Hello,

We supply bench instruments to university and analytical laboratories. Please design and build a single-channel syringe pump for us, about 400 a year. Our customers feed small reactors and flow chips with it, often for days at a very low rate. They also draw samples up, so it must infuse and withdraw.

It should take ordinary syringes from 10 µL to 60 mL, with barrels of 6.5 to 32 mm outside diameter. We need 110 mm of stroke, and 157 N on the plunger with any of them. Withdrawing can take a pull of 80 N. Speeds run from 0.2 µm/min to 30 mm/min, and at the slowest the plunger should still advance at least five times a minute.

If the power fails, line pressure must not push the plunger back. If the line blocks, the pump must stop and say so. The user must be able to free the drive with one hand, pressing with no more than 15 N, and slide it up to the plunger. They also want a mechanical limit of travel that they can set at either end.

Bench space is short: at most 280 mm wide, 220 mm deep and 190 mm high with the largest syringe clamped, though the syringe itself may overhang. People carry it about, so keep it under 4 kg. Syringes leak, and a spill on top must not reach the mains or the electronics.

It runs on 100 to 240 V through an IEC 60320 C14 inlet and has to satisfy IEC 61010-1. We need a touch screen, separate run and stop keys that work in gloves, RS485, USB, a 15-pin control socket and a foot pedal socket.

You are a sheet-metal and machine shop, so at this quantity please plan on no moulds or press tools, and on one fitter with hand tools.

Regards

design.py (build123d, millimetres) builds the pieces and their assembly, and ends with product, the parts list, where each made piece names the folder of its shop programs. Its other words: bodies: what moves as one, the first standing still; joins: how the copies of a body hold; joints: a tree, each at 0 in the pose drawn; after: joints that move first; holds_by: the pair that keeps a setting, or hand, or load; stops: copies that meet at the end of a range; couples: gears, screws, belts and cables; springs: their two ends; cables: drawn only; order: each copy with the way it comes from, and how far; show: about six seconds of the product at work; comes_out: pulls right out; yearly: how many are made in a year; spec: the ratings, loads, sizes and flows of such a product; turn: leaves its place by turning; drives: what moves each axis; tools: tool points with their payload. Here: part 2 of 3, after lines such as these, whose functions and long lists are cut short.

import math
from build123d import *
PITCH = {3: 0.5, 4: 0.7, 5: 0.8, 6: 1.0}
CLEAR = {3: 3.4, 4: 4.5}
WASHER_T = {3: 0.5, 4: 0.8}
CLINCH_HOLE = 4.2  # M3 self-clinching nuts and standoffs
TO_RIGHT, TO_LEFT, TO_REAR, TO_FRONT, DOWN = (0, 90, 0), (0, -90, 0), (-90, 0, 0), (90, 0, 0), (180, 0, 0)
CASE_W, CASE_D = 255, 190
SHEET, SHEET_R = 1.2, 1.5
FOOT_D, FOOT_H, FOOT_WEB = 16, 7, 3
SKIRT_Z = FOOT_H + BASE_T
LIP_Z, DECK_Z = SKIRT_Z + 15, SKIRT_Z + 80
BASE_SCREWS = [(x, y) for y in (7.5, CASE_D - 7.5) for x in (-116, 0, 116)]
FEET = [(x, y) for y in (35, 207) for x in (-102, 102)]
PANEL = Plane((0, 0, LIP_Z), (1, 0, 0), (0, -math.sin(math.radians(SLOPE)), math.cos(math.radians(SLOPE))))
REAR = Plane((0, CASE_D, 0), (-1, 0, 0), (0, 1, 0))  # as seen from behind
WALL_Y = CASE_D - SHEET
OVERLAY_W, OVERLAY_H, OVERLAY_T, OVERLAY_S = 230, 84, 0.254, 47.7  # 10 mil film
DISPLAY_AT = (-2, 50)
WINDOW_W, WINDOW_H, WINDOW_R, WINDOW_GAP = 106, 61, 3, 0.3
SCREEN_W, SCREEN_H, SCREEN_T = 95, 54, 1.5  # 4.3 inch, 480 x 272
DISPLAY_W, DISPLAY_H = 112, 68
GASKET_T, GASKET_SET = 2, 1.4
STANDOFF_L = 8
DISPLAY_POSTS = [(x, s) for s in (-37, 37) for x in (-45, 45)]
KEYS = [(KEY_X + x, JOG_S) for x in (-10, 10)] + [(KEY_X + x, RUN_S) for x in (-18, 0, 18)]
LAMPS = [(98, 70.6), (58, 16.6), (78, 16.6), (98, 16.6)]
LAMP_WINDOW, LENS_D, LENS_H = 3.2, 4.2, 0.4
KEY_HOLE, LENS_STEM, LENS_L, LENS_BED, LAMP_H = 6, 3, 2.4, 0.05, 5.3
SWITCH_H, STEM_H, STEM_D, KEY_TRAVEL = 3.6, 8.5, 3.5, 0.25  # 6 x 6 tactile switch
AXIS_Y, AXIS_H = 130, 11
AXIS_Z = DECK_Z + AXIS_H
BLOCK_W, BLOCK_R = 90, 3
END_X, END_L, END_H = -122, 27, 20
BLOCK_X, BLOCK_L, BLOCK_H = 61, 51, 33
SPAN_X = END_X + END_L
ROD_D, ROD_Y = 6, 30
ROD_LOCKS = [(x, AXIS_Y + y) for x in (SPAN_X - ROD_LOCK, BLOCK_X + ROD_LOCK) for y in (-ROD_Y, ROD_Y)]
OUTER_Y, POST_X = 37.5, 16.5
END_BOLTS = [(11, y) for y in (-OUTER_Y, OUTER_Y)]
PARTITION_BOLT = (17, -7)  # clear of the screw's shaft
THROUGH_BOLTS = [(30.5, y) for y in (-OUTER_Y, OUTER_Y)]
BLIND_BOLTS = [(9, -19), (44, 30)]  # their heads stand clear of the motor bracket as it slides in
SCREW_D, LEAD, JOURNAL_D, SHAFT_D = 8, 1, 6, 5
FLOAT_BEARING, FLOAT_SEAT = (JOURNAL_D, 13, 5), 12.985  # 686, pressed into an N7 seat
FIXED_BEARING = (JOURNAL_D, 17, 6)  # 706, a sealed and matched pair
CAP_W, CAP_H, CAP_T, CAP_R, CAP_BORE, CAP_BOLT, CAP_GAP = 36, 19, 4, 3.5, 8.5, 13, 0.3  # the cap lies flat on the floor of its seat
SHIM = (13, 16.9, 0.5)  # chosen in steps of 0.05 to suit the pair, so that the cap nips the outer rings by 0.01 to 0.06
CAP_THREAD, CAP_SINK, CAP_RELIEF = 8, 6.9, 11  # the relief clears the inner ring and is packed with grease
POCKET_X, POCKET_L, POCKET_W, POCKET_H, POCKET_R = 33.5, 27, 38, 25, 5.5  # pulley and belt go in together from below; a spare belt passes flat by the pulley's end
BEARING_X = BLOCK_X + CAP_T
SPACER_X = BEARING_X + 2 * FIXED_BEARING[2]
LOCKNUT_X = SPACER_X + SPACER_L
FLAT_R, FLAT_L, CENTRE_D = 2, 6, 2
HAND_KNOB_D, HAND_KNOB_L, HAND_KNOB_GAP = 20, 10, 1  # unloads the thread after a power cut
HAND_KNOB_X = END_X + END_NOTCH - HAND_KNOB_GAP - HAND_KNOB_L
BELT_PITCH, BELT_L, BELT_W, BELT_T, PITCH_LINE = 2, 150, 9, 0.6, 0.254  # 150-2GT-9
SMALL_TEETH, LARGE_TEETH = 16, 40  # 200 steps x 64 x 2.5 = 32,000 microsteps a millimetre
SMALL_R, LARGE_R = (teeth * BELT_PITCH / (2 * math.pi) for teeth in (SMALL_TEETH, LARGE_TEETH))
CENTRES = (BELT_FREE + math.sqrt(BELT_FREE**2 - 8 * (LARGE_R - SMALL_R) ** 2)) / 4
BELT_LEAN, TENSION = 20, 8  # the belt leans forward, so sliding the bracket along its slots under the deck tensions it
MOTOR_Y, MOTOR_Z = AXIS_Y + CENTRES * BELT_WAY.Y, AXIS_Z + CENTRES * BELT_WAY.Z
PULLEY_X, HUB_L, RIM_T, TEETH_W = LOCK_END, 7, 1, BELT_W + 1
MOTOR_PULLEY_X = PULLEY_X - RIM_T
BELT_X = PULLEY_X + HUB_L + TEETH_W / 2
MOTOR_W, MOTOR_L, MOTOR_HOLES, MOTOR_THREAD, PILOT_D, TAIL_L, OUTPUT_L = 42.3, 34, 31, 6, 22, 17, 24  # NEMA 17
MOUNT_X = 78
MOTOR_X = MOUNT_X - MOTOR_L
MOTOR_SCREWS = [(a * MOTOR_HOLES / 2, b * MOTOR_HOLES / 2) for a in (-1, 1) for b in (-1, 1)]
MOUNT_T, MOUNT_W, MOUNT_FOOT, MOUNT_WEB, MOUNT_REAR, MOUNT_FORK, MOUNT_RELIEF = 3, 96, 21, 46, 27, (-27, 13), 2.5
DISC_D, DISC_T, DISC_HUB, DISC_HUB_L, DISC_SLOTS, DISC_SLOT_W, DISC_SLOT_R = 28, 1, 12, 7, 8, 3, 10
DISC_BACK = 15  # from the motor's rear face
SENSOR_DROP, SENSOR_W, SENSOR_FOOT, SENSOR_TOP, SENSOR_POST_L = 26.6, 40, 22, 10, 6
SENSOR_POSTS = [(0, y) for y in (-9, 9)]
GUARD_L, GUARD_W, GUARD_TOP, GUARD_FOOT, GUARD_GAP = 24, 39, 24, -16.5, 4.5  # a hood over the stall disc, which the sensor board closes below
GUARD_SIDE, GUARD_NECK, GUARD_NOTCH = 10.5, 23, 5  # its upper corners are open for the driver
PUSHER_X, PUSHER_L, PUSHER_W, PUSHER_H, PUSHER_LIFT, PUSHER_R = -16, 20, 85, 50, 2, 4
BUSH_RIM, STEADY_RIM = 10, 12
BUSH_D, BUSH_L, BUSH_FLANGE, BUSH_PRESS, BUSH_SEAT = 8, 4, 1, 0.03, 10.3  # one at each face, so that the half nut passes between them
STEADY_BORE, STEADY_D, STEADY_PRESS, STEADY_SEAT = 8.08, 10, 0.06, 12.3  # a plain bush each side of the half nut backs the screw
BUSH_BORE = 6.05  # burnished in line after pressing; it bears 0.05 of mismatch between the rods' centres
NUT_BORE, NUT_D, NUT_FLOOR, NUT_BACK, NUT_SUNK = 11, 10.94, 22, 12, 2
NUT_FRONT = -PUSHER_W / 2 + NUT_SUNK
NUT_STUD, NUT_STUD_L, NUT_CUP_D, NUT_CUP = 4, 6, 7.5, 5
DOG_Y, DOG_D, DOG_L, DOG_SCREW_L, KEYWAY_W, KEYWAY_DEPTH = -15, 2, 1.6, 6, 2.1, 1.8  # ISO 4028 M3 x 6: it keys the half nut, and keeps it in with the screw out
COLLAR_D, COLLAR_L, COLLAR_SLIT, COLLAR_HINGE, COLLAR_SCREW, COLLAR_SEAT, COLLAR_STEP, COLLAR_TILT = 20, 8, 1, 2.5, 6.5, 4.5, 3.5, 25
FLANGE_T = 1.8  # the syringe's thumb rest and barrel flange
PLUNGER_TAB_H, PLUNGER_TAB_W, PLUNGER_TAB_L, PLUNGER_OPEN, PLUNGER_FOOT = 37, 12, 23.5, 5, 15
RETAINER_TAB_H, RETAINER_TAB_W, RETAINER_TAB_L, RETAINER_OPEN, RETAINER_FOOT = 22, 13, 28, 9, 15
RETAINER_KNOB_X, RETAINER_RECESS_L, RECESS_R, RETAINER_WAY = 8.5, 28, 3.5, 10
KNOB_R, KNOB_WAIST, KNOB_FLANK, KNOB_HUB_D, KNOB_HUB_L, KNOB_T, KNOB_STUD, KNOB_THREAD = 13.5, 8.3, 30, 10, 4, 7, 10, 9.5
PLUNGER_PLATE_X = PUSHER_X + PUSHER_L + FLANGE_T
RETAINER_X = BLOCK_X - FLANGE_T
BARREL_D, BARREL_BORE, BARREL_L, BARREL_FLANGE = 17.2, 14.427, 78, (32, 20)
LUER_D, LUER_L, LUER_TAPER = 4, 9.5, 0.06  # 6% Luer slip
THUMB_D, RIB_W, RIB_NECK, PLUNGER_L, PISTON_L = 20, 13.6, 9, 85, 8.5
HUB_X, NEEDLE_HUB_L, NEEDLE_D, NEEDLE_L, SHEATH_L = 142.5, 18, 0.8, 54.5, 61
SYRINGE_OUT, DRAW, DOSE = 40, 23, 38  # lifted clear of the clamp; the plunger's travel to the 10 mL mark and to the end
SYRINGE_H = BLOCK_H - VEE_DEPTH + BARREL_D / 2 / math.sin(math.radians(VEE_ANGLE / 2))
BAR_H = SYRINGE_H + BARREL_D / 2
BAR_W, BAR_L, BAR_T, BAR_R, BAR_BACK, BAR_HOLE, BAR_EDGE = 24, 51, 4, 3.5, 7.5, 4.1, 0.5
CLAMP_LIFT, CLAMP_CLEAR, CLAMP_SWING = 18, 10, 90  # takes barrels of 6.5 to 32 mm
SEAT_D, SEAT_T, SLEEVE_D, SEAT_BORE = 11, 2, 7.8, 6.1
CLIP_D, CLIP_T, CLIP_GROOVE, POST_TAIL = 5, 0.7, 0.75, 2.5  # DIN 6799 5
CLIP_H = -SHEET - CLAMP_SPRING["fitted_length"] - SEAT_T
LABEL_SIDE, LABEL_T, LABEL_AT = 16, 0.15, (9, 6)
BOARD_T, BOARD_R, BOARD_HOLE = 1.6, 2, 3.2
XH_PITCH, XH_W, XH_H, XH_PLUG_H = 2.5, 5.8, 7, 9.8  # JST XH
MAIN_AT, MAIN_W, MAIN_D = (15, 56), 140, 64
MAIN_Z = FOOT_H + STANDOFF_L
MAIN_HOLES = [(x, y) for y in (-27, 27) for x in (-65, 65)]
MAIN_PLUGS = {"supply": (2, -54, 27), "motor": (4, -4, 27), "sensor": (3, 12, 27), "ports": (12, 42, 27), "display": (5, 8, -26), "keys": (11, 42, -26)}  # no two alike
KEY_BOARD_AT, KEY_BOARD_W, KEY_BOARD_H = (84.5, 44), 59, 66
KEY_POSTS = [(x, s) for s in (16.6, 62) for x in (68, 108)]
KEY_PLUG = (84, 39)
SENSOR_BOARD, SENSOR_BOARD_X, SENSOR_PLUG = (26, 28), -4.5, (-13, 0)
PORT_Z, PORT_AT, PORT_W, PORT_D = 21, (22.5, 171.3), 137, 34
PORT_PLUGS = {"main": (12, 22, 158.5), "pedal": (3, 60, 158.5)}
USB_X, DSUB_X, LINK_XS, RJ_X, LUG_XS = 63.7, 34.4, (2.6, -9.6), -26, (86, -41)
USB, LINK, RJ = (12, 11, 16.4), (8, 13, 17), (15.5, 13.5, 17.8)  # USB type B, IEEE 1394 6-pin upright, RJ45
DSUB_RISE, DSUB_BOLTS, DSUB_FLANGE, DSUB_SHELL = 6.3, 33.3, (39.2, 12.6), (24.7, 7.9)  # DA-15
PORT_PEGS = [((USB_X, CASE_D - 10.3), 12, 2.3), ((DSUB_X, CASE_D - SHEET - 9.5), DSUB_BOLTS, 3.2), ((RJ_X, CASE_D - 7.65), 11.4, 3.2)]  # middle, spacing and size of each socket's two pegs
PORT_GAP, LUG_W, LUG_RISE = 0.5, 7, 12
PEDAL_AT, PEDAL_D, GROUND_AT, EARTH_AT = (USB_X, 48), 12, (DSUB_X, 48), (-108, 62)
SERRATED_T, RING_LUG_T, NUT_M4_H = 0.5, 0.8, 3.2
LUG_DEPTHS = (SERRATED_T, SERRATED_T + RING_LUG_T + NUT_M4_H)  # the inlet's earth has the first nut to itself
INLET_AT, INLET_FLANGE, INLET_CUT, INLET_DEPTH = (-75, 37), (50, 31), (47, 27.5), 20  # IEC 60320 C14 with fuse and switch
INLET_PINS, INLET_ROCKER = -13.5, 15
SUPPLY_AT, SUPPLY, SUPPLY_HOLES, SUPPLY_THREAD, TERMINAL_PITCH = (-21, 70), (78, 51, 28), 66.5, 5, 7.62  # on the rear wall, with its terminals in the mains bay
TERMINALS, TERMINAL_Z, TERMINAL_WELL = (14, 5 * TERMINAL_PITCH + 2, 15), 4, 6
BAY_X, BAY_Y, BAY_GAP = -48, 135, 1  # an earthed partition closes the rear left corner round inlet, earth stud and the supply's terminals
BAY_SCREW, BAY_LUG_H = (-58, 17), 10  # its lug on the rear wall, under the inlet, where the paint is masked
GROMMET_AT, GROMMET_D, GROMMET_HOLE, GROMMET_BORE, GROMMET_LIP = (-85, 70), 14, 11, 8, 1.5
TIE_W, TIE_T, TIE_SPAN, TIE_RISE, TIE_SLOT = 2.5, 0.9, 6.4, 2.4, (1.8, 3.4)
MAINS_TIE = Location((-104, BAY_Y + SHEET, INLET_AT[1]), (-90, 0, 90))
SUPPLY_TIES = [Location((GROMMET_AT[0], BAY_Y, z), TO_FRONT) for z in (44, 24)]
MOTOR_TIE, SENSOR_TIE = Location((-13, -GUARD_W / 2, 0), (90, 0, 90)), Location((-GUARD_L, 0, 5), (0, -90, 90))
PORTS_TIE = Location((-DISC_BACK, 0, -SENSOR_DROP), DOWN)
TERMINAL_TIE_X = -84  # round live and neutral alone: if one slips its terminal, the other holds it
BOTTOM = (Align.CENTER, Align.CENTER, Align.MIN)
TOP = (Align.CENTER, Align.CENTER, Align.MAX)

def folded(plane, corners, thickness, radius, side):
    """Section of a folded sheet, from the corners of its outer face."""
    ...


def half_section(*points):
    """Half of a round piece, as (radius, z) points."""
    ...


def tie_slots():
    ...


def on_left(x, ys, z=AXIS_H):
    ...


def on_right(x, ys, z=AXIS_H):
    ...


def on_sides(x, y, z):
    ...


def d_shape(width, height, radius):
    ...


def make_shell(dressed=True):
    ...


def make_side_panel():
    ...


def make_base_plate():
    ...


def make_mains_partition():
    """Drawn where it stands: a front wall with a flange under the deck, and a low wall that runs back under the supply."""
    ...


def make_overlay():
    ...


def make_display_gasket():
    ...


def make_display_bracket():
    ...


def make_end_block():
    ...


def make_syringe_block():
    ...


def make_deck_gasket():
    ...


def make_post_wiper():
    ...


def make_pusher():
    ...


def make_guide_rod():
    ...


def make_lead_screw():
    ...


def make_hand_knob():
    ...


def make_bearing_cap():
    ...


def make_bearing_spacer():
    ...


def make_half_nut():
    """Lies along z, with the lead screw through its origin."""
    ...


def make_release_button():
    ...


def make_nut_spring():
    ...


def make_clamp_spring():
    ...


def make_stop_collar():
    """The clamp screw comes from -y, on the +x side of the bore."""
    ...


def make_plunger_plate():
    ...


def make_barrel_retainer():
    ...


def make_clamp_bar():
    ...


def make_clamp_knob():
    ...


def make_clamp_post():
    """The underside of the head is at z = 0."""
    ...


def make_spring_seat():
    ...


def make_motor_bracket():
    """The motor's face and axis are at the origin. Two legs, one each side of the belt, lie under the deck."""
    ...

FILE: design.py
def make_sensor_bracket():
    """The motor's rear face and axis are at the origin."""
    with BuildPart() as bracket:
        extrude(folded(Plane.XZ, [(0, -SENSOR_TOP), (0, -SENSOR_DROP), (-SENSOR_FOOT, -SENSOR_DROP)], SHEET, SHEET_R, Side.RIGHT), SENSOR_W / 2, both=True)
        fillet(bracket.edges().filter_by(Axis.X).group_by(Axis.Z)[-1] + bracket.edges().filter_by(Axis.Z).group_by(Axis.X)[0], 2)
        with Locations(*on_right(0, (-MOTOR_HOLES / 2, MOTOR_HOLES / 2), -MOTOR_HOLES / 2)):
            Hole(CLEAR[3] / 2, SHEET)
        with Locations((-DISC_BACK, 0, -SENSOR_DROP)), Locations(*SENSOR_POSTS):
            Hole(CLINCH_HOLE / 2, SHEET)
        with Locations(PORTS_TIE):
            tie_slots()
    return bracket.part


def make_disc_guard():
    """The motor's rear face and axis are at the origin."""
    half = GUARD_W / 2
    with BuildPart() as guard:
        extrude(folded(Plane.XZ, [(-GUARD_L, GUARD_SIDE), (-GUARD_L, GUARD_TOP), (0, GUARD_TOP), (0, GUARD_SIDE)], SHEET, SHEET_R, Side.RIGHT), SENSOR_W / 2, both=True)
        with Locations((-GUARD_L, 0, GUARD_SIDE)), GridLocations(0, GUARD_NECK + half, 1, 2):
            Box(GUARD_NOTCH, half, GUARD_TOP, align=(Align.MIN, Align.CENTER, Align.MIN), mode=Mode.SUBTRACT)
        with BuildSketch(Plane.XY.offset(GUARD_FOOT)):  # end wall and sides
            RectangleRounded(2 * GUARD_L, GUARD_W, SHEET_R + SHEET)
            RectangleRounded(2 * (GUARD_L - SHEET), GUARD_W - 2 * SHEET, SHEET_R, mode=Mode.SUBTRACT)
            with Locations((-GUARD_GAP, 0)):
                Rectangle(2 * GUARD_L, GUARD_W, align=(Align.MIN, Align.CENTER), mode=Mode.SUBTRACT)
        extrude(amount=GUARD_SIDE - GUARD_FOOT)
        fillet(guard.edges().filter_by(Axis.Y).filter_by_position(Axis.X, -GUARD_GAP - 0.1, -GUARD_GAP + 0.1), 2)
        with Locations(*on_right(0, (-MOTOR_HOLES / 2, MOTOR_HOLES / 2), MOTOR_HOLES / 2)):
            Hole(CLEAR[3] / 2, SHEET)
        with Locations(MOTOR_TIE, SENSOR_TIE):
            tie_slots()
    return guard.part


def make_stall_disc():
    with BuildPart() as disc:
        with BuildSketch():
            Circle(DISC_D / 2)
            with PolarLocations(DISC_SLOT_R + DISC_D / 4, DISC_SLOTS):
                SlotCenterToCenter(DISC_D / 2, DISC_SLOT_W, mode=Mode.SUBTRACT)
        extrude(amount=DISC_T)
        Cylinder(DISC_HUB / 2, DISC_T + DISC_HUB_L, align=BOTTOM)
        Hole(SHAFT_D / 2 + 0.01)
        with Locations(*on_right(0, [0], DISC_T + DISC_HUB_L / 2)):
            Cylinder(3 / 2, DISC_HUB, align=BOTTOM, mode=Mode.SUBTRACT)
    return disc.part


# ================================================================ circuit boards
def bare_board(centre, size, holes=(), pegs=()):
    with BuildPart() as board:
        with BuildSketch():
            with Locations(centre):
                RectangleRounded(*size, BOARD_R)
            for at in holes:
                with Locations(at):
                    Circle(BOARD_HOLE / 2, mode=Mode.SUBTRACT)
            for at, spacing, diameter in pegs:
                with Locations(at), GridLocations(spacing, 0, 2, 1):
                    Circle(diameter / 2, mode=Mode.SUBTRACT)
        extrude(amount=BOARD_T)
    return board.part


def make_main_board():
    return bare_board((0, 0), (MAIN_W, MAIN_D), MAIN_HOLES)


def make_key_board():
    return bare_board(KEY_BOARD_AT, (KEY_BOARD_W, KEY_BOARD_H), KEY_POSTS)


def make_port_board():
    return bare_board(PORT_AT, (PORT_W, PORT_D), pegs=PORT_PEGS)


def make_sensor_board():
    return bare_board((SENSOR_BOARD_X, 0), SENSOR_BOARD, SENSOR_POSTS)


# ================================================================ bought: fasteners
def make_ring(bore, outside, length):
    with BuildPart() as ring:
        Cylinder(outside / 2, length, align=BOTTOM)
        Hole(bore / 2)
    return ring.part


def make_cap_screw(size, length):
    head, key = {3: (5.5, 2.5), 4: (7, 3)}[size]
    with BuildPart() as screw:
        Cylinder(head / 2, size, align=BOTTOM)
        chamfer(screw.edges().sort_by(Axis.Z)[-1], size / 10)
        Cylinder(size / 2, length, align=TOP)
        with BuildSketch(Plane.XY.offset(size)):
            RegularPolygon(key / 2, 6, major_radius=False)
        extrude(amount=-0.55 * size, mode=Mode.SUBTRACT)
    return screw.part


def make_pan_screw(length):
    with BuildPart() as screw:
        Cylinder(5.6 / 2, 2.4, align=BOTTOM)
        fillet(screw.edges().sort_by(Axis.Z)[-1], 1.2)
        Cylinder(3 / 2, length, align=TOP)
        with BuildSketch(Plane.XY.offset(2.4)):
            Rectangle(3, 0.7)
            Rectangle(0.7, 3)
        extrude(amount=-1.4, mode=Mode.SUBTRACT)
    return screw.part


def make_sunk_screw(length):
    with BuildPart() as screw:
        revolve(half_section((0, -length), (1.5, -length), (1.5, -1.86), (3.36, 0), (0, 0)), Axis.Z)
        with BuildSketch():
            RegularPolygon(1, 6, major_radius=False)
        extrude(amount=-1.3, mode=Mode.SUBTRACT)
    return screw.part


def make_set_screw(size, length):
    with BuildPart() as screw:
        Cylinder(size / 2, length, align=TOP)
        chamfer(screw.edges().sort_by(Axis.Z)[0], 0.12 * size)
        with BuildSketch():
            RegularPolygon(size / 4, 6, major_radius=False)
        extrude(amount=-0.39 * length, mode=Mode.SUBTRACT)
    return screw.part


def make_dog_screw():
    with BuildPart() as screw:
        add(make_set_screw(3, DOG_SCREW_L - DOG_L))
        with Locations((0, 0, -DOG_SCREW_L)):
            Cylinder(DOG_D / 2, DOG_L, align=BOTTOM)
    return screw.part


def make_bush(bore, outside, rim):
    """The flange's outer face is at z = 0."""
    with BuildPart() as bush:
        Cylinder(rim / 2, BUSH_FLANGE, align=TOP)
        Cylinder(outside / 2, BUSH_L, align=TOP)
        Hole(bore / 2)
    return bush.part


def make_nut(size, flats, height, crown=0):
    with BuildPart() as nut:
        with BuildSketch():
            RegularPolygon(flats / 2, 6, major_radius=False)
        extrude(amount=height)
        if crown:
            Cylinder(0.47 * flats, height + crown, align=BOTTOM)
        Hole(size / 2)
    return nut.part


def make_clinch_nut():
    with BuildPart() as nut:
        Cylinder(6.3 / 2, 1.5, align=BOTTOM)
        Cylinder(CLINCH_HOLE / 2, 0.9, align=TOP)
        Hole(3 / 2)
    return nut.part


def make_earth_stud():
    with BuildPart() as stud:
        Cylinder(4 / 2, 12, align=BOTTOM)
    return stud.part


def make_e_clip():
    with BuildPart() as clip:
        with BuildSketch():
            Circle(11 / 2)
            Circle(CLIP_D / 2, mode=Mode.SUBTRACT)
            Rectangle(11, 4.1, align=(Align.MIN, Align.CENTER), mode=Mode.SUBTRACT)
        extrude(amount=CLIP_T)
    return clip.part


def make_foot():
    with BuildPart() as foot:
        Cone(FOOT_D / 2 - 1.3, FOOT_D / 2, FOOT_H, align=TOP)
        with Locations(Location((0, 0, -FOOT_H), (180, 0, 0))):
            CounterBoreHole(BOARD_HOLE / 2, 3.5, FOOT_H - FOOT_WEB, FOOT_H)
    return foot.part


def make_lobed_knob():
    with BuildPart() as knob:
        with BuildSketch(Plane.XY.offset(KNOB_HUB_L)) as lobes:
            Circle(KNOB_R)
            with PolarLocations(KNOB_WAIST + KNOB_FLANK, 3, 60):
                Circle(KNOB_FLANK, mode=Mode.SUBTRACT)
            fillet(lobes.vertices(), 3)
        extrude(amount=KNOB_T)
        fillet(knob.edges().filter_by(Axis.Z, reverse=True), 1)
        Cylinder(KNOB_HUB_D / 2, KNOB_HUB_L, align=BOTTOM)
        Cylinder(4 / 2, KNOB_STUD, align=TOP)
    return knob.part


# ================================================================ bought: motor, belt and pulleys
def motor_square(corner):
    with BuildSketch() as square:
        Rectangle(MOTOR_W, MOTOR_W)
        chamfer(square.vertices(), corner)
    return square.sketch


def make_motor():
    """The rear face is at z = 0."""
    with BuildPart() as motor:
        extrude(motor_square(6), MOTOR_L)
        extrude(motor_square(4), 9)
        extrude(motor_square(4).moved(Pos(0, 0, MOTOR_L - 8)), 8)
        with Locations((0, -MOTOR_W / 2, 5)):
            Box(16, 6, 7, align=(Align.CENTER, Align.MAX, Align.CENTER))
        Cylinder(PILOT_D / 2, MOTOR_L + 2, align=BOTTOM)
        with Locations((0, 0, MOTOR_L / 2)):
            Cylinder(11.2, MOTOR_L - 12, mode=Mode.SUBTRACT)
        Hole(SHAFT_D / 2 + 0.05)
        with Locations((0, 0, 0), (0, 0, MOTOR_L)), Locations(*MOTOR_SCREWS):
            Hole(3 / 2, MOTOR_THREAD)
    return motor.part


def make_rotor():
    with BuildPart() as rotor:
        with Locations((0, 0, -TAIL_L)):
            Cylinder(SHAFT_D / 2, TAIL_L + MOTOR_L + OUTPUT_L, align=BOTTOM)
        with Locations((0, 0, MOTOR_L / 2)):
            Cylinder(11, MOTOR_L - 12.2)
        with Locations((FLAT_R, 0, -3)):
            Box(SHAFT_D, SHAFT_D, TAIL_L, align=(Align.MIN, Align.CENTER, Align.MAX), mode=Mode.SUBTRACT)
        with Locations((FLAT_R, 0, MOTOR_L + 4)):
            Box(SHAFT_D, SHAFT_D, OUTPUT_L, align=(Align.MIN, Align.CENTER, Align.MIN), mode=Mode.SUBTRACT)
    return rotor.part


def make_pulley(teeth, hub, rim=0):
    tip = teeth * BELT_PITCH / (2 * math.pi) - PITCH_LINE
    with BuildPart() as pulley:
        Cylinder(hub / 2, HUB_L, align=BOTTOM)
        if rim:
            with Locations((0, 0, HUB_L), (0, 0, HUB_L + RIM_T + TEETH_W)):
                Cylinder(rim / 2, RIM_T, align=BOTTOM)
        with BuildSketch(Plane.XY.offset(HUB_L + RIM_T if rim else HUB_L)):
            Circle(tip)
            with PolarLocations(tip - 0.2, teeth, 180 / teeth):
                Circle(0.56, mode=Mode.SUBTRACT)
        extrude(amount=TEETH_W)
        Hole(SHAFT_D / 2 + 0.01)
        with Locations(*on_right(0, [0], HUB_L / 2)):
            Cylinder(3 / 2, hub, align=BOTTOM, mode=Mode.SUBTRACT)
    return pulley.part


def make_belt():
    """The belt's back; its teeth lie in the pulleys' grooves"""
    lean = math.asin((LARGE_R - SMALL_R) / CENTRES)
    with BuildPart() as belt:
        with BuildSketch():
            for grow, mode in ((BELT_T - PITCH_LINE, Mode.ADD), (-PITCH_LINE, Mode.SUBTRACT)):
                large, small = LARGE_R + grow, SMALL_R + grow
                a = [(large * math.sin(lean), hand * large * math.cos(lean)) for hand in (1, -1)]
                b = [(CENTRES + small * math.sin(lean), hand * small * math.cos(lean)) for hand in (1, -1)]
                with BuildLine():
                    ThreePointArc(a[0], (-large, 0), a[1])
                    Line(a[1], b[1])
                    ThreePointArc(b[1], (CENTRES + small, 0), b[0])
                    Line(b[0], a[0])
                make_face(mode=mode)
        extrude(amount=BELT_W / 2, both=True)
    return belt.part


# ================================================================ bought: electrics
def make_display():
    """The panel's outer face is at z = 0."""
    with BuildPart() as display:
        with Locations((0, 0, -STANDOFF_L)):
            Box(DISPLAY_W, DISPLAY_H, STANDOFF_L - SHEET - GASKET_SET, align=BOTTOM)
            with Locations((-8, 0)):
                Box(60, 36, 3, align=TOP)
        with BuildSketch(Plane.XY.offset(OVERLAY_T)):
            RectangleRounded(WINDOW_W - 2 * WINDOW_GAP, WINDOW_H - 2 * WINDOW_GAP, WINDOW_R - WINDOW_GAP)
        extrude(amount=-STANDOFF_L)
        with Locations((0, 0, OVERLAY_T)):
            Box(SCREEN_W, SCREEN_H, SCREEN_T, align=TOP, mode=Mode.SUBTRACT)
    return display.part


def make_screen():
    with BuildPart() as screen:
        Box(SCREEN_W, SCREEN_H, SCREEN_T, align=TOP)
    return screen.part


def make_key_switch():
    with BuildPart() as switch:
        Box(6, 6, SWITCH_H, align=BOTTOM)
        with Locations((0, 0, SWITCH_H)):
            Hole(STEM_D / 2 + 0.03, 2 + KEY_TRAVEL)
    return switch.part


def make_key_stem():
    with BuildPart() as stem:
        with Locations((0, 0, STEM_H)):
            Cylinder(STEM_D / 2, STEM_H - SWITCH_H + 2, align=TOP)
    return stem.part


def make_lamp():
    with BuildPart() as lamp:
        Cylinder(3 / 2, LAMP_H, align=BOTTOM)
        fillet(lamp.edges().sort_by(Axis.Z)[-1], 1.2)
        Cylinder(3.8 / 2, 1, align=BOTTOM)
    return lamp.part


def make_lamp_lens():
    with BuildPart() as lens:
        Cylinder(LENS_D / 2, LENS_H, align=BOTTOM)
        chamfer(lens.edges().sort_by(Axis.Z)[-1], LENS_H / 2)
        Cylinder(LENS_STEM / 2, LENS_L, align=TOP)
    return lens.part


def make_fork_sensor():
    with BuildPart() as fork:
        Box(13.2, 6, 10.5, align=BOTTOM)
        with Locations((0, 0, 3)):
            Box(5, 6, 10, align=BOTTOM, mode=Mode.SUBTRACT)
    return fork.part


def make_socket(ways):
    with BuildPart() as socket:
        Box(XH_PITCH * (ways + 1), XH_W, XH_H, align=BOTTOM)
        with Locations((0, 0, 2)):
            Box(XH_PITCH * (ways + 1) - 1.6, XH_W - 1.6, XH_H, align=BOTTOM, mode=Mode.SUBTRACT)
            with Locations((0, XH_W / 2)):
                Box(1.6, 2, XH_H, align=BOTTOM, mode=Mode.SUBTRACT)
    return socket.part


def make_plug(ways):
    with BuildPart() as plug:
        with Locations((0, 0, 2)):
            Box(XH_PITCH * (ways + 1) - 1.7, XH_W - 1.7, XH_PLUG_H - 2, align=BOTTOM)
            with Locations((0, XH_W / 2 - 1)):
                Box(1.4, 1.6, XH_H - 2, align=BOTTOM)
    return plug.part


def make_port(size, mouth, tongue):
    """A board socket that opens toward +y, with its mouth at y = 0."""
    width, height, depth = size
    with BuildPart() as port:
        Box(width, depth, height, align=(Align.CENTER, Align.MAX, Align.MIN))
        with BuildSketch(Plane.XZ) as opening:
            with Locations((0, height / 2)):
                Rectangle(*mouth)
                chamfer(opening.vertices().group_by(Axis.Y)[-1], 1.5)
                if tongue:
                    Rectangle(*tongue, mode=Mode.SUBTRACT)
        extrude(amount=9, mode=Mode.SUBTRACT)
    return port.part


def make_control_socket():
    """The flange's face is at z = 0."""
    with BuildPart() as socket:
        Box(*DSUB_FLANGE, 4, align=TOP)
        with Locations((0, -DSUB_RISE)):
            Box(DSUB_FLANGE[0], 3, 12.8, align=(Align.CENTER, Align.MIN, Align.MAX))
        Box(25, 10, 12.8, align=TOP)
        extrude(d_shape(*DSUB_SHELL, 2), 6, dir=(0, 0, 1))
        for row, count in ((1.42, 8), (-1.42, 7)):
            with Locations((0, row, 6)), GridLocations(2.77, 0, count, 1):
                Hole(0.55, 4)
        with GridLocations(DSUB_BOLTS, 0, 2, 1):
            Hole(3 / 2, 4)
    return socket.part


def make_jack_screw():
    with BuildPart() as screw:
        with BuildSketch():
            RegularPolygon(5 / 2, 6, major_radius=False)
        extrude(amount=4.8)
        Cylinder(3 / 2, 5, align=TOP)
        with Locations((0, 0, 4.8)):
            Hole(2.4 / 2, 4)
    return screw.part


def make_board_lug():
    with BuildPart() as lug:
        Box(LUG_W, LUG_W, LUG_RISE + LUG_W / 2, align=(Align.CENTER, Align.MAX, Align.MIN))
        with Locations(Location((0, 0, LUG_RISE), (90, 0, 0))):
            Hole(3 / 2)
    return lug.part


def make_pedal_socket():
    with BuildPart() as socket:
        Cylinder(15 / 2, 1.5, align=BOTTOM)
        Cylinder(PEDAL_D / 2, 5, align=BOTTOM)
        Cylinder(PEDAL_D / 2, 8, align=TOP)
        with Locations((0, 0, 5)):
            Hole(9 / 2, 8)
        with Locations((0, 0, -3)), GridLocations(4, 0, 2, 1):
            Cylinder(0.6, 6, align=BOTTOM)
            Cylinder(0.9, 9, align=TOP)
    return socket.part


def make_ground_post():
    with BuildPart() as post:
        Cylinder(9 / 2, 5, align=BOTTOM)
        chamfer(post.edges().sort_by(Axis.Z)[-1], 0.6)
        Cylinder(4 / 2, 7, align=TOP)
        with Locations((0, 0, 5)):
            Hole(2 / 2, 4)
    return post.part


def make_inlet():
    """The rear wall's outer face is at z = 0."""
    width, height = INLET_CUT[0] - 0.4, INLET_CUT[1] - 0.4
    with BuildPart() as inlet:
        with BuildSketch():
            RectangleRounded(*INLET_FLANGE, 2)
        extrude(amount=2)
        with BuildSketch():
            RectangleRounded(width, height, 1)
        extrude(amount=-INLET_DEPTH)
        with BuildSketch(Plane.XZ):  # snap arms
            with Locations((-width / 2 + 1.8, -1), (width / 2 - 1.8, -1)):
                Rectangle(1.6, 12, align=(Align.CENTER, Align.MAX))
        extrude(amount=height / 2, both=True, mode=Mode.SUBTRACT)
        with BuildSketch(Plane.XZ):
            Polygon((width / 2, -SHEET), (width / 2, -SHEET - 5), (width / 2 + 0.7, -SHEET), align=None)
            mirror(about=Plane.YZ)
        extrude(amount=5, both=True)
        with BuildSketch(Plane.XY.offset(2)) as mouth:
            with Locations((INLET_PINS + 2, 0)):
                Rectangle(16.5, 24.5)
            chamfer(mouth.vertices().group_by(Axis.X)[0], 4.5)
            with Locations((INLET_PINS + 4, 7), (INLET_PINS + 4, -7), (INLET_PINS, 0)):
                Rectangle(4, 2, mode=Mode.SUBTRACT)
        extrude(amount=-16, mode=Mode.SUBTRACT)
        with Locations((2.5, 0, 2)):  # fuse drawer
            Box(7, 22, 0.6, align=BOTTOM)
        with Locations((INLET_ROCKER, 0, 2)):
            Box(10.4, 15.4, 4, align=TOP, mode=Mode.SUBTRACT)
        with Locations(*[(x, y, -INLET_DEPTH) for x, y in ((INLET_ROCKER, 6), (INLET_ROCKER, -6), (INLET_PINS, 0))]):
            Box(4.8, 0.8, 7, align=TOP)
    return inlet.part


def make_rocker():
    with BuildPart() as rocker:
        with BuildSketch(Plane.YZ):
            Polygon((-7.5, -2), (7.5, -2), (7.5, 2.3), (0, 2.8), (-7.5, 5), align=None)
        extrude(amount=5, both=True)
    return rocker.part


def make_supply():
    length, width, height = SUPPLY
    with BuildPart() as supply:
        Box(length, width, height, align=BOTTOM)
        with Locations((0, 0, height)), GridLocations(7, 22, 9, 2):
            Box(3, 16, 1, align=TOP, mode=Mode.SUBTRACT)
        with Locations((-(length + TERMINALS[0]) / 2, 0, TERMINAL_Z)):
            Box(*TERMINALS, align=BOTTOM)
            with Locations((-1.5, 0, TERMINALS[2])), GridLocations(0, TERMINAL_PITCH, 1, 5):
                Box(TERMINALS[0], TERMINAL_PITCH - 1.2, TERMINAL_WELL, align=TOP, mode=Mode.SUBTRACT)
        with Locations(Location((0, -width / 2, height / 2), (90, 0, 0))), GridLocations(SUPPLY_HOLES, 0, 2, 1):
            Hole(3 / 2, SUPPLY_THREAD)
    return supply.part


def make_terminal_cover():
    with BuildPart() as cover:
        Box(*TERMINALS[:2], 1, align=BOTTOM)
    return cover.part


def make_grommet():
    """The sheet lies from z = 0 down."""
    bore, neck, rim = GROMMET_BORE / 2, GROMMET_HOLE / 2, GROMMET_D / 2
    with BuildPart() as grommet:
        revolve(half_section((bore, GROMMET_LIP), (neck, GROMMET_LIP), (rim, 0.5), (rim, 0), (neck, 0), (neck, -SHEET), (rim, -SHEET), (rim, -SHEET - 0.5), (neck, -SHEET - GROMMET_LIP), (bore, -SHEET - GROMMET_LIP)), Axis.Z)
    return grommet.part


def make_cable_tie():
    with BuildPart() as tie:
        with BuildSketch(Plane.XZ):
            with Locations((0, (TIE_RISE - SHEET) / 2)):
                RectangleRounded(TIE_SPAN + 2 * TIE_T, TIE_RISE + SHEET + 2 * TIE_T, 0.4 + TIE_T)
                RectangleRounded(TIE_SPAN, TIE_RISE + SHEET, 0.4, mode=Mode.SUBTRACT)
        extrude(amount=TIE_W / 2, both=True)
        with Locations((0, 0, TIE_RISE)):
            Box(4, 4.5, 3.5, align=BOTTOM)
    return tie.part


def make_ring_lug():
    with BuildPart() as lug:
        with BuildSketch():
            Circle(8 / 2)
            Rectangle(12, 4, align=(Align.MIN, Align.CENTER))
            Circle(4.3 / 2, mode=Mode.SUBTRACT)
        extrude(amount=RING_LUG_T)
    return lug.part


def make_label():
    with BuildPart() as label:
        with BuildSketch() as triangle:
            RegularPolygon(LABEL_SIDE / math.sqrt(3) + 0.6, 3, rotation=90)
            fillet(triangle.vertices(), 0.6)
        extrude(amount=LABEL_T)
    return label.part


# ================================================================ bought: the syringe
def make_barrel():
    """The open end is at z = 0."""
    outer, inner, luer = BARREL_D / 2, BARREL_BORE / 2, LUER_D / 2
    millilitre = 1000 / (math.pi * inner**2)
    with BuildPart() as barrel:
        revolve(half_section((inner, 0), (outer, 0), (outer, BARREL_L - 0.5), (luer + LUER_L * LUER_TAPER / 2, BARREL_L + 1), (luer, BARREL_L + 1 + LUER_L), (1, BARREL_L + 1 + LUER_L),
                             (1, BARREL_L - 0.3), (inner, BARREL_L - 1.5)), Axis.Z)
        with BuildSketch():
            RectangleRounded(*BARREL_FLANGE, 7)
            Circle(inner, mode=Mode.SUBTRACT)
        extrude(amount=FLANGE_T)
        for step, turn, depth in ((1, -20, 0.6), (0.2, -30, 0.2)):  # the scale: a long tick each millilitre, a short one each fifth
            with Locations(*[Rot(0, 0, turn) * Pos(0, -outer, BARREL_L - 1.5 - k * step * millilitre) for k in range(round(10 / step) + 1)]):
                Box(BARREL_D, 2 * depth, 0.3, mode=Mode.SUBTRACT)
    return barrel.part


def make_plunger():
    with BuildPart() as plunger:
        Cylinder(THUMB_D / 2, FLANGE_T, align=BOTTOM)
        for plane in (Plane.XZ, Plane.YZ):
            with BuildSketch(plane):
                Polygon((0, 1), (RIB_NECK / 2, 1), (RIB_NECK / 2, 8), (RIB_W / 2, 18), (RIB_W / 2, PLUNGER_L), (0, PLUNGER_L), align=None)
                mirror(about=Plane.YZ)
            extrude(amount=0.6, both=True)
        with Locations((0, 0, PLUNGER_L)):
            Cylinder(RIB_W / 2 + 0.2, 1.2, align=TOP)
    return plunger.part


def make_piston():
    lip = BARREL_BORE / 2 - 0.02
    with BuildPart() as piston:
        revolve(half_section((0, 0), (lip, 0), (lip, 2), (lip - 0.6, 3), (lip - 0.6, 5.5), (lip, 6.5), (lip, PISTON_L), (0, PISTON_L + 1)), Axis.Z)
    return piston.part


def make_needle_hub():
    seat = RETAINER_X + BARREL_L + 1 + LUER_L - HUB_X
    with BuildPart() as hub:
        revolve(half_section((LUER_D / 2 + seat * LUER_TAPER / 2, 0), (3.8, 0), (3.8, 1.5), (3, 1.5), (2.9, 5), (2.5, 5), (2.2, NEEDLE_HUB_L), (NEEDLE_D / 2, NEEDLE_HUB_L), (NEEDLE_D / 2, seat + 2), (LUER_D / 2, seat)), Axis.Z)
    return hub.part


def make_needle():
    with BuildPart() as needle:
        with Locations((0, 0, NEEDLE_HUB_L - 6)):
            Cylinder(NEEDLE_D / 2, NEEDLE_L - NEEDLE_HUB_L + 6, align=BOTTOM)
        Hole(0.25)
        split(bisect_by=Plane((0, 0, NEEDLE_L - 1.5), z_dir=(math.cos(math.radians(15)), 0, math.sin(math.radians(15)))), keep=Keep.BOTTOM)
    return needle.part


def make_sheath():
    with BuildPart() as sheath:
        revolve(half_section((2.5, 5), (3.4, 5), (2.7, SHEATH_L - 1), (2, SHEATH_L), (0, SHEATH_L), (0, SHEATH_L - 1), (1.9, SHEATH_L - 1.5), (2.2, NEEDLE_HUB_L)), Axis.Z)
    return sheath.part


# ================================================================ places
PUSHER_MID = PUSHER_X + PUSHER_L / 2
POST_AT = (BLOCK_X + POST_X, AXIS_Y + OUTER_Y)
COLLAR_XS = (SPAN_X + COLLAR_L / 2, BLOCK_X - COLLAR_L / 2)
PLUNGER_KNOBS = on_sides(PUSHER_MID, PUSHER_W / 2, PLUNGER_TAB_H)
RETAINER_KNOBS = on_sides(BLOCK_X + RETAINER_KNOB_X, BLOCK_W / 2, RETAINER_TAB_H)
ON_DECK, ON_PANEL = Pos(0, AXIS_Y, DECK_Z), PANEL.location
KNOBS = [ON_DECK * place * Rot(0, 0, turn) for place, turn in zip(PLUNGER_KNOBS + RETAINER_KNOBS, (83, 5, 90, 90 + 60))]
ON_DISPLAY = ON_PANEL * Pos(*DISPLAY_AT)
ON_KEY_BOARD = ON_PANEL * Pos(0, 0, -STANDOFF_L)
ON_MOTOR = Pos(MOTOR_X, MOTOR_Y, MOTOR_Z)
ON_SENSOR_BOARD = ON_MOTOR * Pos(-DISC_BACK, 0, SENSOR_POST_L + BOARD_T - SENSOR_DROP)
ON_SUPPLY = Location((SUPPLY_AT[0], WALL_Y - SUPPLY[1] / 2, SUPPLY_AT[1] + SUPPLY[2] / 2), DOWN)
ON_TERMINALS = ON_SUPPLY * Pos(-(SUPPLY[0] + TERMINALS[0]) / 2, 0, TERMINAL_Z + TERMINALS[2])
TERMINAL_TIE = Location((TERMINAL_TIE_X, ON_TERMINALS.position.Y + 1.75 * TERMINAL_PITCH, ON_TERMINALS.position.Z + TERMINAL_WELL - TIE_RISE), (0, 0, 90))
TIES = [ON_MOTOR * MOTOR_TIE, ON_MOTOR * SENSOR_TIE, ON_MOTOR * PORTS_TIE, MAINS_TIE, *SUPPLY_TIES, TERMINAL_TIE]
SOCKETS = {
    **{name: Pos(MAIN_AT[0] + x, MAIN_AT[1] + y, MAIN_Z + BOARD_T) for name, (_, x, y) in MAIN_PLUGS.items()},
    **{name: Pos(x, y, PORT_Z) for name, (_, x, y) in PORT_PLUGS.items()},
    "key board": ON_KEY_BOARD * Location((*KEY_PLUG, -BOARD_T), DOWN),
    "sensor board": ON_SENSOR_BOARD * Location((*SENSOR_PLUG, 0), (0, 0, 90)),
    "display back": ON_DISPLAY * Location((34, 0, -STANDOFF_L), (180, 0, 90)),
}
WAYS = {2: ["supply"], 3: ["sensor", "sensor board", "pedal"], 4: ["motor"], 5: ["display", "display back"], 11: ["keys", "key board"], 12: ["ports", "main"]}


def on_screw(x):
    return Location((x, AXIS_Y, AXIS_Z), TO_RIGHT)


def on_shaft(x):
    return Location((x, MOTOR_Y, MOTOR_Z), TO_RIGHT)


def on_syringe(x):
    return Location((x, AXIS_Y, DECK_Z + SYRINGE_H), TO_RIGHT)


def on_nut(y):
    return Location((PUSHER_MID, AXIS_Y + y, AXIS_Z), TO_REAR)


def on_post(height):
    return Pos(*POST_AT, DECK_Z + height)


def on_collar(x):
    return Pos(x, AXIS_Y - ROD_Y, AXIS_Z) * Rot(-COLLAR_TILT, 0, 0) * Rot(*TO_RIGHT)


def on_wall(x, z):
    return REAR.location * Pos(-x, z)


def inside_wall(x, z, depth=0):
    return Location((x, WALL_Y - depth, z), TO_FRONT)


def under_deck(x, places, below=0):
    return [Location((x + a, AXIS_Y + b, DECK_Z - SHEET - below), DOWN) for a, b in places]


if __name__ == "__main__":
    side_panel, rod, collar, knob, cable_tie = make_side_panel(), make_guide_rod(), make_stop_collar(), make_lobed_knob(), make_cable_tie()

    bush, steady = make_bush(BUSH_BORE, BUSH_D + BUSH_PRESS, BUSH_RIM), make_bush(STEADY_BORE, STEADY_D + STEADY_PRESS, STEADY_RIM)
    pan_5, pan_6, pan_8, clinch_nut, standoff, foot = make_pan_screw(5), make_pan_screw(6), make_pan_screw(8), make_clinch_nut(), make_ring(3, CLINCH_HOLE, STANDOFF_L), make_foot()
    block_screw, bracket_screw, motor_screw, collar_screw = make_cap_screw(4, 10), make_cap_screw(4, 14), make_cap_screw(3, 8), make_cap_screw(3, 10)
    rod_screw, hub_screw, sunk_screw, nut_m4 = make_set_screw(4, 6), make_set_screw(3, 4), make_sunk_screw(10), make_nut(4, 7, NUT_M4_H)
    fixed_inner, fixed_outer = make_ring(JOURNAL_D, 9.2, FIXED_BEARING[2]), make_ring(9.3, *FIXED_BEARING[1:])
    washer, short_standoff, key_switch, lamp, ring_lug = make_ring(3.2, 7, WASHER_T[3]), make_ring(3, CLINCH_HOLE, SENSOR_POST_L), make_key_switch(), make_lamp(), make_ring_lug()
    link_socket, jack_screw, board_lug, key_stem = make_port(LINK, (6, 11), (1.6, 7)), make_jack_screw(), make_board_lug(), make_key_stem()
    serrated_washer, bracket_washer, lamp_lens = make_ring(4.3, 8, SERRATED_T), make_ring(4.3, 9, WASHER_T[4]), make_lamp_lens()
    socket, plug = {n: make_socket(n) for n in WAYS}, {n: make_plug(n) for n in WAYS}
    assembly = Compound(children=[
        Location() * make_shell(),  # Shell-1
        *[Plane.YZ.offset(x).location * side_panel for x in (-CASE_W / 2, CASE_W / 2 - SHEET)],  # Side panel
        *[Pos(x, y, SKIRT_Z + SHEET) * clinch_nut for x, y in BASE_SCREWS],  # Shell nut
        *[ON_DISPLAY * Location((x, s, 0), DOWN) * standoff for x, s in DISPLAY_POSTS],  # Panel standoff
        *[ON_PANEL * Location((x, s, 0), DOWN) * standoff for x, s in KEY_POSTS],  # Panel standoff
        inside_wall(*EARTH_AT, -SHEET) * make_earth_stud(),  # Earth stud-1
        ON_PANEL * make_overlay(),  # Overlay-1
        *[ON_PANEL * Pos(*at, OVERLAY_T + LENS_BED) * lamp_lens for at in LAMPS],  # Lamp lens
        Pos(0, 0, FOOT_H) * make_base_plate(),  # Base plate-1
        *[Location((x, y, FOOT_H), DOWN) * pan_6 for x, y in BASE_SCREWS],  # Base screw
        *[Pos(x, y, SKIRT_Z) * clinch_nut for x, y in FEET],  # Foot nut
        *[Pos(x, y, FOOT_H) * foot for x, y in FEET],  # Foot
        *[Location((x, y, FOOT_H - FOOT_WEB), DOWN) * pan_8 for x, y in FEET],  # Foot screw
        ON_DECK * Pos(END_X, 0) * make_end_block(),  # End block-1
        ON_DECK * Pos(BLOCK_X, 0) * make_syringe_block(),  # Syringe block-1
        *[place * block_screw for place in under_deck(END_X, END_BOLTS) + under_deck(BLOCK_X, BLIND_BOLTS)],  # Block screw
        ON_DECK * Pos(BLOCK_X + POCKET_X, 0, GASKET_SET - GASKET_T) * make_deck_gasket(),  # Deck gasket-1
        on_post(GASKET_SET - GASKET_T) * make_post_wiper(),  # Post wiper-1
        *[on_screw((SPAN_X + BLOCK_X) / 2) * Pos(0, y) * rod for y in (-ROD_Y, ROD_Y)],  # Guide rod
        *[Location((x, y, AXIS_Z - ROD_D / 2 - 6), DOWN) * rod_screw for x, y in ROD_LOCKS],  # Rod screw
        on_screw(0) * make_lead_screw(),  # Lead screw-1
        on_screw(SPAN_X - FLOAT_BEARING[2]) * make_ring(JOURNAL_D, 8.2, FLOAT_BEARING[2]),  # End bearing inner ring-1
        on_screw(SPAN_X - FLOAT_BEARING[2]) * make_ring(8.3, *FLOAT_BEARING[1:]),  # End bearing outer ring-1
        *[on_screw(BEARING_X + k * FIXED_BEARING[2]) * fixed_inner for k in (0, 1)],  # Thrust bearing inner ring
        *[on_screw(BEARING_X + k * FIXED_BEARING[2]) * fixed_outer for k in (0, 1)],  # Thrust bearing outer ring
        Pos(BEARING_X, AXIS_Y, AXIS_Z) * Rot(*TO_LEFT) * Rot(0, 0, 90) * make_bearing_cap(),  # Bearing cap-1
        *[ON_DECK * place * sunk_screw for place in on_left(BLOCK_X + CAP_SINK / 2 - 3.36, (-CAP_BOLT, CAP_BOLT))],  # Cap screw
        on_screw(SPACER_X) * make_ring(*SHIM),  # Bearing shim-1
        on_screw(SPACER_X) * make_bearing_spacer(),  # Bearing spacer-1
        on_screw(LOCKNUT_X) * make_nut(6, 10, 5.2, 1.8),  # Locknut-1
        on_screw(HAND_KNOB_X) * make_hand_knob(),  # Hand knob-1
        on_screw(PULLEY_X) * make_pulley(LARGE_TEETH, 16),  # Screw pulley-1
        on_shaft(MOTOR_PULLEY_X) * make_pulley(SMALL_TEETH, 13, 13),  # Motor pulley-1
        on_screw(BELT_X) * Rot(0, 0, -BELT_LEAN) * make_belt(),  # Belt-1
        *[place * Location((FLAT_R + 4, 0, 0), TO_RIGHT) * hub_screw for place in (on_screw(PULLEY_X + HUB_L / 2), on_shaft(MOTOR_PULLEY_X + HUB_L / 2), on_shaft(MOTOR_X - DISC_BACK + (DISC_T + DISC_HUB_L) / 2), on_screw(HAND_KNOB_X + HAND_KNOB_L / 2))],  # Hub screw
        Pos(MOUNT_X, MOTOR_Y, MOTOR_Z) * make_motor_bracket(),  # Motor bracket-1
        *[place * bracket_washer for place in under_deck(BLOCK_X, THROUGH_BOLTS, MOUNT_T)],  # Bracket washer
        *[place * bracket_screw for place in under_deck(BLOCK_X, THROUGH_BOLTS, MOUNT_T + WASHER_T[4])],  # Bracket screw
        on_shaft(MOTOR_X) * make_motor(),  # Stepper motor-1
        on_shaft(MOTOR_X) * make_rotor(),  # Motor rotor-1
        *[on_shaft(MOUNT_X + MOUNT_T) * Pos(*at) * washer for at in MOTOR_SCREWS],  # Motor washer
        *[on_shaft(MOUNT_X + MOUNT_T + WASHER_T[3]) * Pos(*at) * motor_screw for at in MOTOR_SCREWS],  # Motor screw
        on_shaft(MOTOR_X - DISC_BACK - DISC_T / 2) * make_stall_disc(),  # Stall disc-1
        ON_MOTOR * make_sensor_bracket(),  # Sensor bracket-1
        *[ON_MOTOR * place * pan_6 for place in on_left(-SHEET, (-MOTOR_HOLES / 2, MOTOR_HOLES / 2), -MOTOR_HOLES / 2)],  # Sensor bracket screw
        *[ON_SENSOR_BOARD * Pos(x, y, -BOARD_T - SENSOR_POST_L) * short_standoff for x, y in SENSOR_POSTS],  # Sensor standoff
        ON_SENSOR_BOARD * Pos(0, 0, -BOARD_T) * make_sensor_board(),  # Sensor board-1
        ON_SENSOR_BOARD * make_fork_sensor(),  # Fork sensor-1
        *[ON_SENSOR_BOARD * Pos(*at) * pan_6 for at in SENSOR_POSTS],  # Sensor board screw
        ON_MOTOR * make_disc_guard(),  # Disc guard-1
        *[ON_MOTOR * place * pan_6 for place in on_left(-SHEET, (-MOTOR_HOLES / 2, MOTOR_HOLES / 2), MOTOR_HOLES / 2)],  # Guard screw
        ON_DECK * Pos(PUSHER_X, 0) * make_pusher(),  # Pusher-1
        *[ON_DECK * place * bush for place in on_left(PUSHER_X, (-ROD_Y, ROD_Y)) + on_right(PUSHER_X + PUSHER_L, (-ROD_Y, ROD_Y))],  # Guide bush
        *[ON_DECK * place * steady for place in on_left(PUSHER_X, [0]) + on_right(PUSHER_X + PUSHER_L, [0])],  # Screw steady
        on_nut(0) * make_half_nut(),  # Half nut-1
        ON_DECK * on_left(PUSHER_X, [DOG_Y])[0] * make_dog_screw(),  # Nut stop screw-1
        on_nut(NUT_BACK - NUT_CUP) * make_nut_spring(),  # Nut spring-1
        on_nut(NUT_FRONT) * Rot(*DOWN) * make_release_button(),  # Release button-1
        ON_DECK * Pos(PUSHER_X + LABEL_AT[0], LABEL_AT[1], PUSHER_H) * make_label(),  # Warning label-1
        *[on_collar(x) * collar for x in COLLAR_XS],  # Stop collar
        *[on_collar(x) * Location((COLLAR_SCREW, -COLLAR_SEAT, 0), TO_FRONT) * collar_screw for x in COLLAR_XS],  # Collar screw
        ON_DECK * Location((PLUNGER_PLATE_X, 0, 0), (0, 0, 180)) * make_plunger_plate(),  # Plunger plate-1
        ON_DECK * Pos(RETAINER_X, 0) * make_barrel_retainer(),  # Barrel retainer-1
        *[place * knob for place in KNOBS],  # Lobed knob
        on_post(BAR_H) * make_clamp_post(),  # Clamp post-1
        on_post(BAR_H) * make_clamp_bar(),  # Clamp bar-1
        on_post(BAR_H + BAR_T) * make_clamp_knob(),  # Clamp knob-1
        on_post(CLIP_H + SEAT_T) * make_clamp_spring(),  # Clamp spring-1
        on_post(CLIP_H) * make_spring_seat(),  # Spring seat-1
        on_post(CLIP_H - CLIP_T) * make_e_clip(),  # Post clip-1
        on_syringe(RETAINER_X) * make_barrel(),  # Syringe barrel-1
        on_syringe(PUSHER_X + PUSHER_L) * make_plunger(),  # Syringe plunger-1
        on_syringe(PUSHER_X + PUSHER_L + PLUNGER_L) * make_piston(),  # Syringe piston-1
        on_syringe(HUB_X) * make_needle_hub(),  # Needle hub-1
        on_syringe(HUB_X) * make_needle(),  # Needle-1
        on_syringe(HUB_X) * make_sheath(),  # Needle sheath-1
        ON_DISPLAY * make_display(),  # Touch display-1
        ON_DISPLAY * Pos(0, 0, OVERLAY_T) * make_screen(),  # Display screen-1
        ON_DISPLAY * Pos(0, 0, -SHEET - GASKET_T) * make_display_gasket(),  # Display gasket-1
        ON_DISPLAY * Pos(0, 0, -STANDOFF_L - SHEET) * make_display_bracket(),  # Display bracket-1
        *[ON_DISPLAY * Location((x, s, -STANDOFF_L - SHEET), DOWN) * pan_6 for x, s in DISPLAY_POSTS],  # Display screw
        ON_KEY_BOARD * Pos(0, 0, -BOARD_T) * make_key_board(),  # Key board-1
        *[ON_KEY_BOARD * Pos(*at) * key_switch for at in KEYS],  # Key switch
        *[ON_KEY_BOARD * Pos(*at) * key_stem for at in KEYS],  # Key stem
        *[ON_KEY_BOARD * Pos(*at) * lamp for at in LAMPS],  # Lamp
        *[ON_KEY_BOARD * Location((x, s, -BOARD_T), DOWN) * pan_6 for x, s in KEY_POSTS],  # Key board screw
        Pos(*MAIN_AT, MAIN_Z) * make_main_board(),  # Main board-1
        *[Pos(*MAIN_AT, FOOT_H) * Pos(*at) * standoff for at in MAIN_HOLES],  # Base standoff
        *[Pos(*MAIN_AT, MAIN_Z + BOARD_T) * Pos(*at) * pan_6 for at in MAIN_HOLES],  # Main board screw
        ON_SUPPLY * make_supply(),  # Power supply-1
        ON_TERMINALS * make_terminal_cover(),  # Terminal cover-1
        *[on_wall(*SUPPLY_AT) * Pos(x, 0) * pan_5 for x in (-SUPPLY_HOLES / 2, SUPPLY_HOLES / 2)],  # Supply screw
        Pos(0, 0, PORT_Z - BOARD_T) * make_port_board(),  # Port board-1
        Pos(USB_X, CASE_D, PORT_Z) * make_port(USB, (8.5, 7.8), (5.6, 3.2)),  # USB socket-1
        *[Pos(x, CASE_D, PORT_Z) * link_socket for x in LINK_XS],  # RS485 socket
        Pos(RJ_X, CASE_D, PORT_Z) * make_port(RJ, (11.9, 9.5), None),  # Network socket-1
        on_wall(DSUB_X, PORT_Z + DSUB_RISE) * Pos(0, 0, -SHEET) * make_control_socket(),  # Control socket-1
        *[on_wall(DSUB_X + x, PORT_Z + DSUB_RISE) * jack_screw for x in (-DSUB_BOLTS / 2, DSUB_BOLTS / 2)],  # Jack screw
        *[Pos(x, WALL_Y, PORT_Z) * board_lug for x in LUG_XS],  # Board lug
        *[on_wall(x, PORT_Z + LUG_RISE) * pan_6 for x in LUG_XS],  # Port board screw
        on_wall(*PEDAL_AT) * make_pedal_socket(),  # Pedal socket-1
        inside_wall(*PEDAL_AT) * make_nut(PEDAL_D, 15, 2.5),  # Pedal socket nut-1
        on_wall(*GROUND_AT) * make_ground_post(),  # Ground post-1
        on_wall(*INLET_AT) * make_inlet(),  # Mains inlet-1
        on_wall(*INLET_AT) * Pos(INLET_ROCKER, 0) * make_rocker(),  # Mains switch-1
        *[inside_wall(*at) * serrated_washer for at in (EARTH_AT, GROUND_AT)],  # Earth washer
        *[inside_wall(*EARTH_AT, depth) * Rot(0, 0, turn) * ring_lug for depth, turn in zip(LUG_DEPTHS, (0, -90))],  # Earth lug
        *[inside_wall(*at, depth) * nut_m4 for at, depth in [*[(EARTH_AT, lug + RING_LUG_T) for lug in LUG_DEPTHS], (GROUND_AT, SERRATED_T)]],  # Earth nut
        Location() * make_mains_partition(),  # Mains partition-1
        inside_wall(*BAY_SCREW, SHEET) * clinch_nut,  # Partition nut-1
        on_wall(*BAY_SCREW) * pan_6,  # Partition screw-1
        under_deck(END_X, [PARTITION_BOLT], SHEET)[0] * block_screw,  # Partition bolt-1
        Location((GROMMET_AT[0], BAY_Y, GROMMET_AT[1]), TO_FRONT) * make_grommet(),  # Grommet-1
        *[place * cable_tie for place in TIES],  # Cable tie
        *[SOCKETS[name] * socket[2] for name in WAYS[2]],  # Socket 2-way
        *[SOCKETS[name] * plug[2] for name in WAYS[2]],  # Plug 2-way
        *[SOCKETS[name] * socket[3] for name in WAYS[3]],  # Socket 3-way
        *[SOCKETS[name] * plug[3] for name in WAYS[3]],  # Plug 3-way
        *[SOCKETS[name] * socket[4] for name in WAYS[4]],  # Socket 4-way
        *[SOCKETS[name] * plug[4] for name in WAYS[4]],  # Plug 4-way
        *[SOCKETS[name] * socket[5] for name in WAYS[5]],  # Socket 5-way
        *[SOCKETS[name] * plug[5] for name in WAYS[5]],  # Plug 5-way
        *[SOCKETS[name] * socket[11] for name in WAYS[11]],  # Socket 11-way
        *[SOCKETS[name] * plug[11] for name in WAYS[11]],  # Plug 11-way
        *[SOCKETS[name] * socket[12] for name in WAYS[12]],  # Socket 12-way
        *[SOCKETS[name] * plug[12] for name in WAYS[12]],  # Plug 12-way
    ])


# ================================================================ product
def made(name, material, finish, **more):
    return {name: {"folder": name.lower().replace(" ", "_"), "material": material, "finish": finish, **more}}


def bought(name, finish, grams, **more):
    return {"bought": name, "finish": finish, "grams": grams, **more}


def thread(male, size, start, end, pitch=None):
    return {"male": male, "d": size, "pitch": pitch or PITCH[size], "from": list(start), "to": list(end)}


def copies(name, first, last=None):
    """Copies 1 to first, or first to last."""
    return [f"{name}-{k}" for k in (range(first, last + 1) if last else range(1, first + 1))]


def put(names, way=None, travel=20, **more):
    step = {"put": [names] if isinstance(names, str) else names, **more}
    return {**step, "from": list(way), "travel": travel} if way else step


def connector(kind, name):
    ways = next(n for n in WAYS if name in WAYS[n])
    return f"{kind} {ways}-way-{WAYS[ways].index(name) + 1}"


def lead(diameter, finish, *points):
    return {"d": diameter, "finish": finish, "through": [["frame", list(at), list(way)] for at, way in points]}


def leaves(name, along=0):
    place = SOCKETS[name]
    return (place * Pos(along, 0, XH_PLUG_H)).position, Plane(place).z_dir


def enters(name, along=0):
    at, way = leaves(name, along)
    return at, -way


def core(k, count, diameter, at, way, across, layers=1):
    """Where core k of a bundle passes a point: the cores lie beside each other along across, in one layer or more."""
    across, pitch = Vector(across).normalized(), diameter + 0.05
    beside, above = k // layers - (count / layers - 1) / 2, k % layers - (layers - 1) / 2
    return Vector(at) + across * beside * pitch + across.cross(Vector(way)).normalized() * above * pitch, way


def harness(finishes, diameter, first, *between, last):
    """Cores side by side from one end to the other, through the points between."""
    count = len(finishes)
    return [lead(diameter, finish, first(k - (count - 1) / 2), *[core(k, count, diameter, *point) for point in between], last(k - (count - 1) / 2)) for k, finish in enumerate(finishes)]


def out_of(name):
    return lambda step: leaves(name, step * XH_PITCH)


def tied(tie, way=1, layers=1):
    """The point of a harness in a tie, running along the tie's y or against it."""
    plane = Plane(tie)
    return (tie * Pos(0, 0, TIE_RISE / 2)).position, plane.y_dir * way, plane.x_dir * way, layers


def into(name):
    return lambda step: enters(name, step * XH_PITCH)


def into_motor(step):
    return (MOTOR_X + 5, MOTOR_Y - MOTOR_W / 2 - 6, MOTOR_Z - 2 * step), BACK


def terminal(k):
    """L, N, earth, minus and plus of the supply, from the rear."""
    return (ON_TERMINALS * Pos(0, (k - 2) * TERMINAL_PITCH, TIE_RISE / 2 - TERMINAL_WELL)).position


def earth_lug(k, x, z):
    return EARTH_AT[0] + x, WALL_Y - LUG_DEPTHS[k] - RING_LUG_T / 2, EARTH_AT[1] + z


def inlet_tab(x, z):
    return INLET_AT[0] - x, CASE_D - INLET_DEPTH - 7, INLET_AT[1] + z


RIGHT, LEFT, BACK, FRONT, UP, BELOW = (1, 0, 0), (-1, 0, 0), (0, 1, 0), (0, -1, 0), (0, 0, 1), (0, 0, -1)
OUTSIDE, INSIDE = tuple(PANEL.z_dir), tuple(-PANEL.z_dir)
COLLAR_KEY = (0, -math.cos(math.radians(COLLAR_TILT)), math.sin(math.radians(COLLAR_TILT)))
PAINT, ANODISED, STAINLESS, ZINC = "#d6d4cc paint", "aluminium", "stainless steel", "zinc steel"
MOTOR = "NEMA 17 stepper motor, 1.8 deg, 24 V drive, 0.8 A, 0.26 N m, double shaft, both caps tapped M3"
THRUST_BEARING = "sealed angular contact ball bearing 706-2RZ, 6 x 17 x 6, greased for life"
DISPLAY = "4.3 inch 480 x 272 capacitive touch display module, serial, 5 V 1.5 W"
POWER_SUPPLY = "enclosed power supply RS-25-24 with terminal cover, 100-240 V in, 24 V 1.1 A out"
INLET = "snap-in mains inlet module IEC C14 with 1 A fuse and two-pole rocker switch, 250 V"
EMPTY, CLAMP_OPEN = {"syringe": SYRINGE_OUT}, {"clamp.slide": CLAMP_CLEAR, "clamp.turn": CLAMP_SWING}
KEY_SWITCH = "tactile switch 6 x 6 x 8.5, 1.6 N, 12 V 50 mA"
SYRINGE, NEEDLE = "syringe 10 mL, Luer slip", "hypodermic needle 0.8 x 38 with sheath"
KNOB_NAMES = ["front plunger knob", "rear plunger knob", "front retainer knob", "rear retainer knob"]
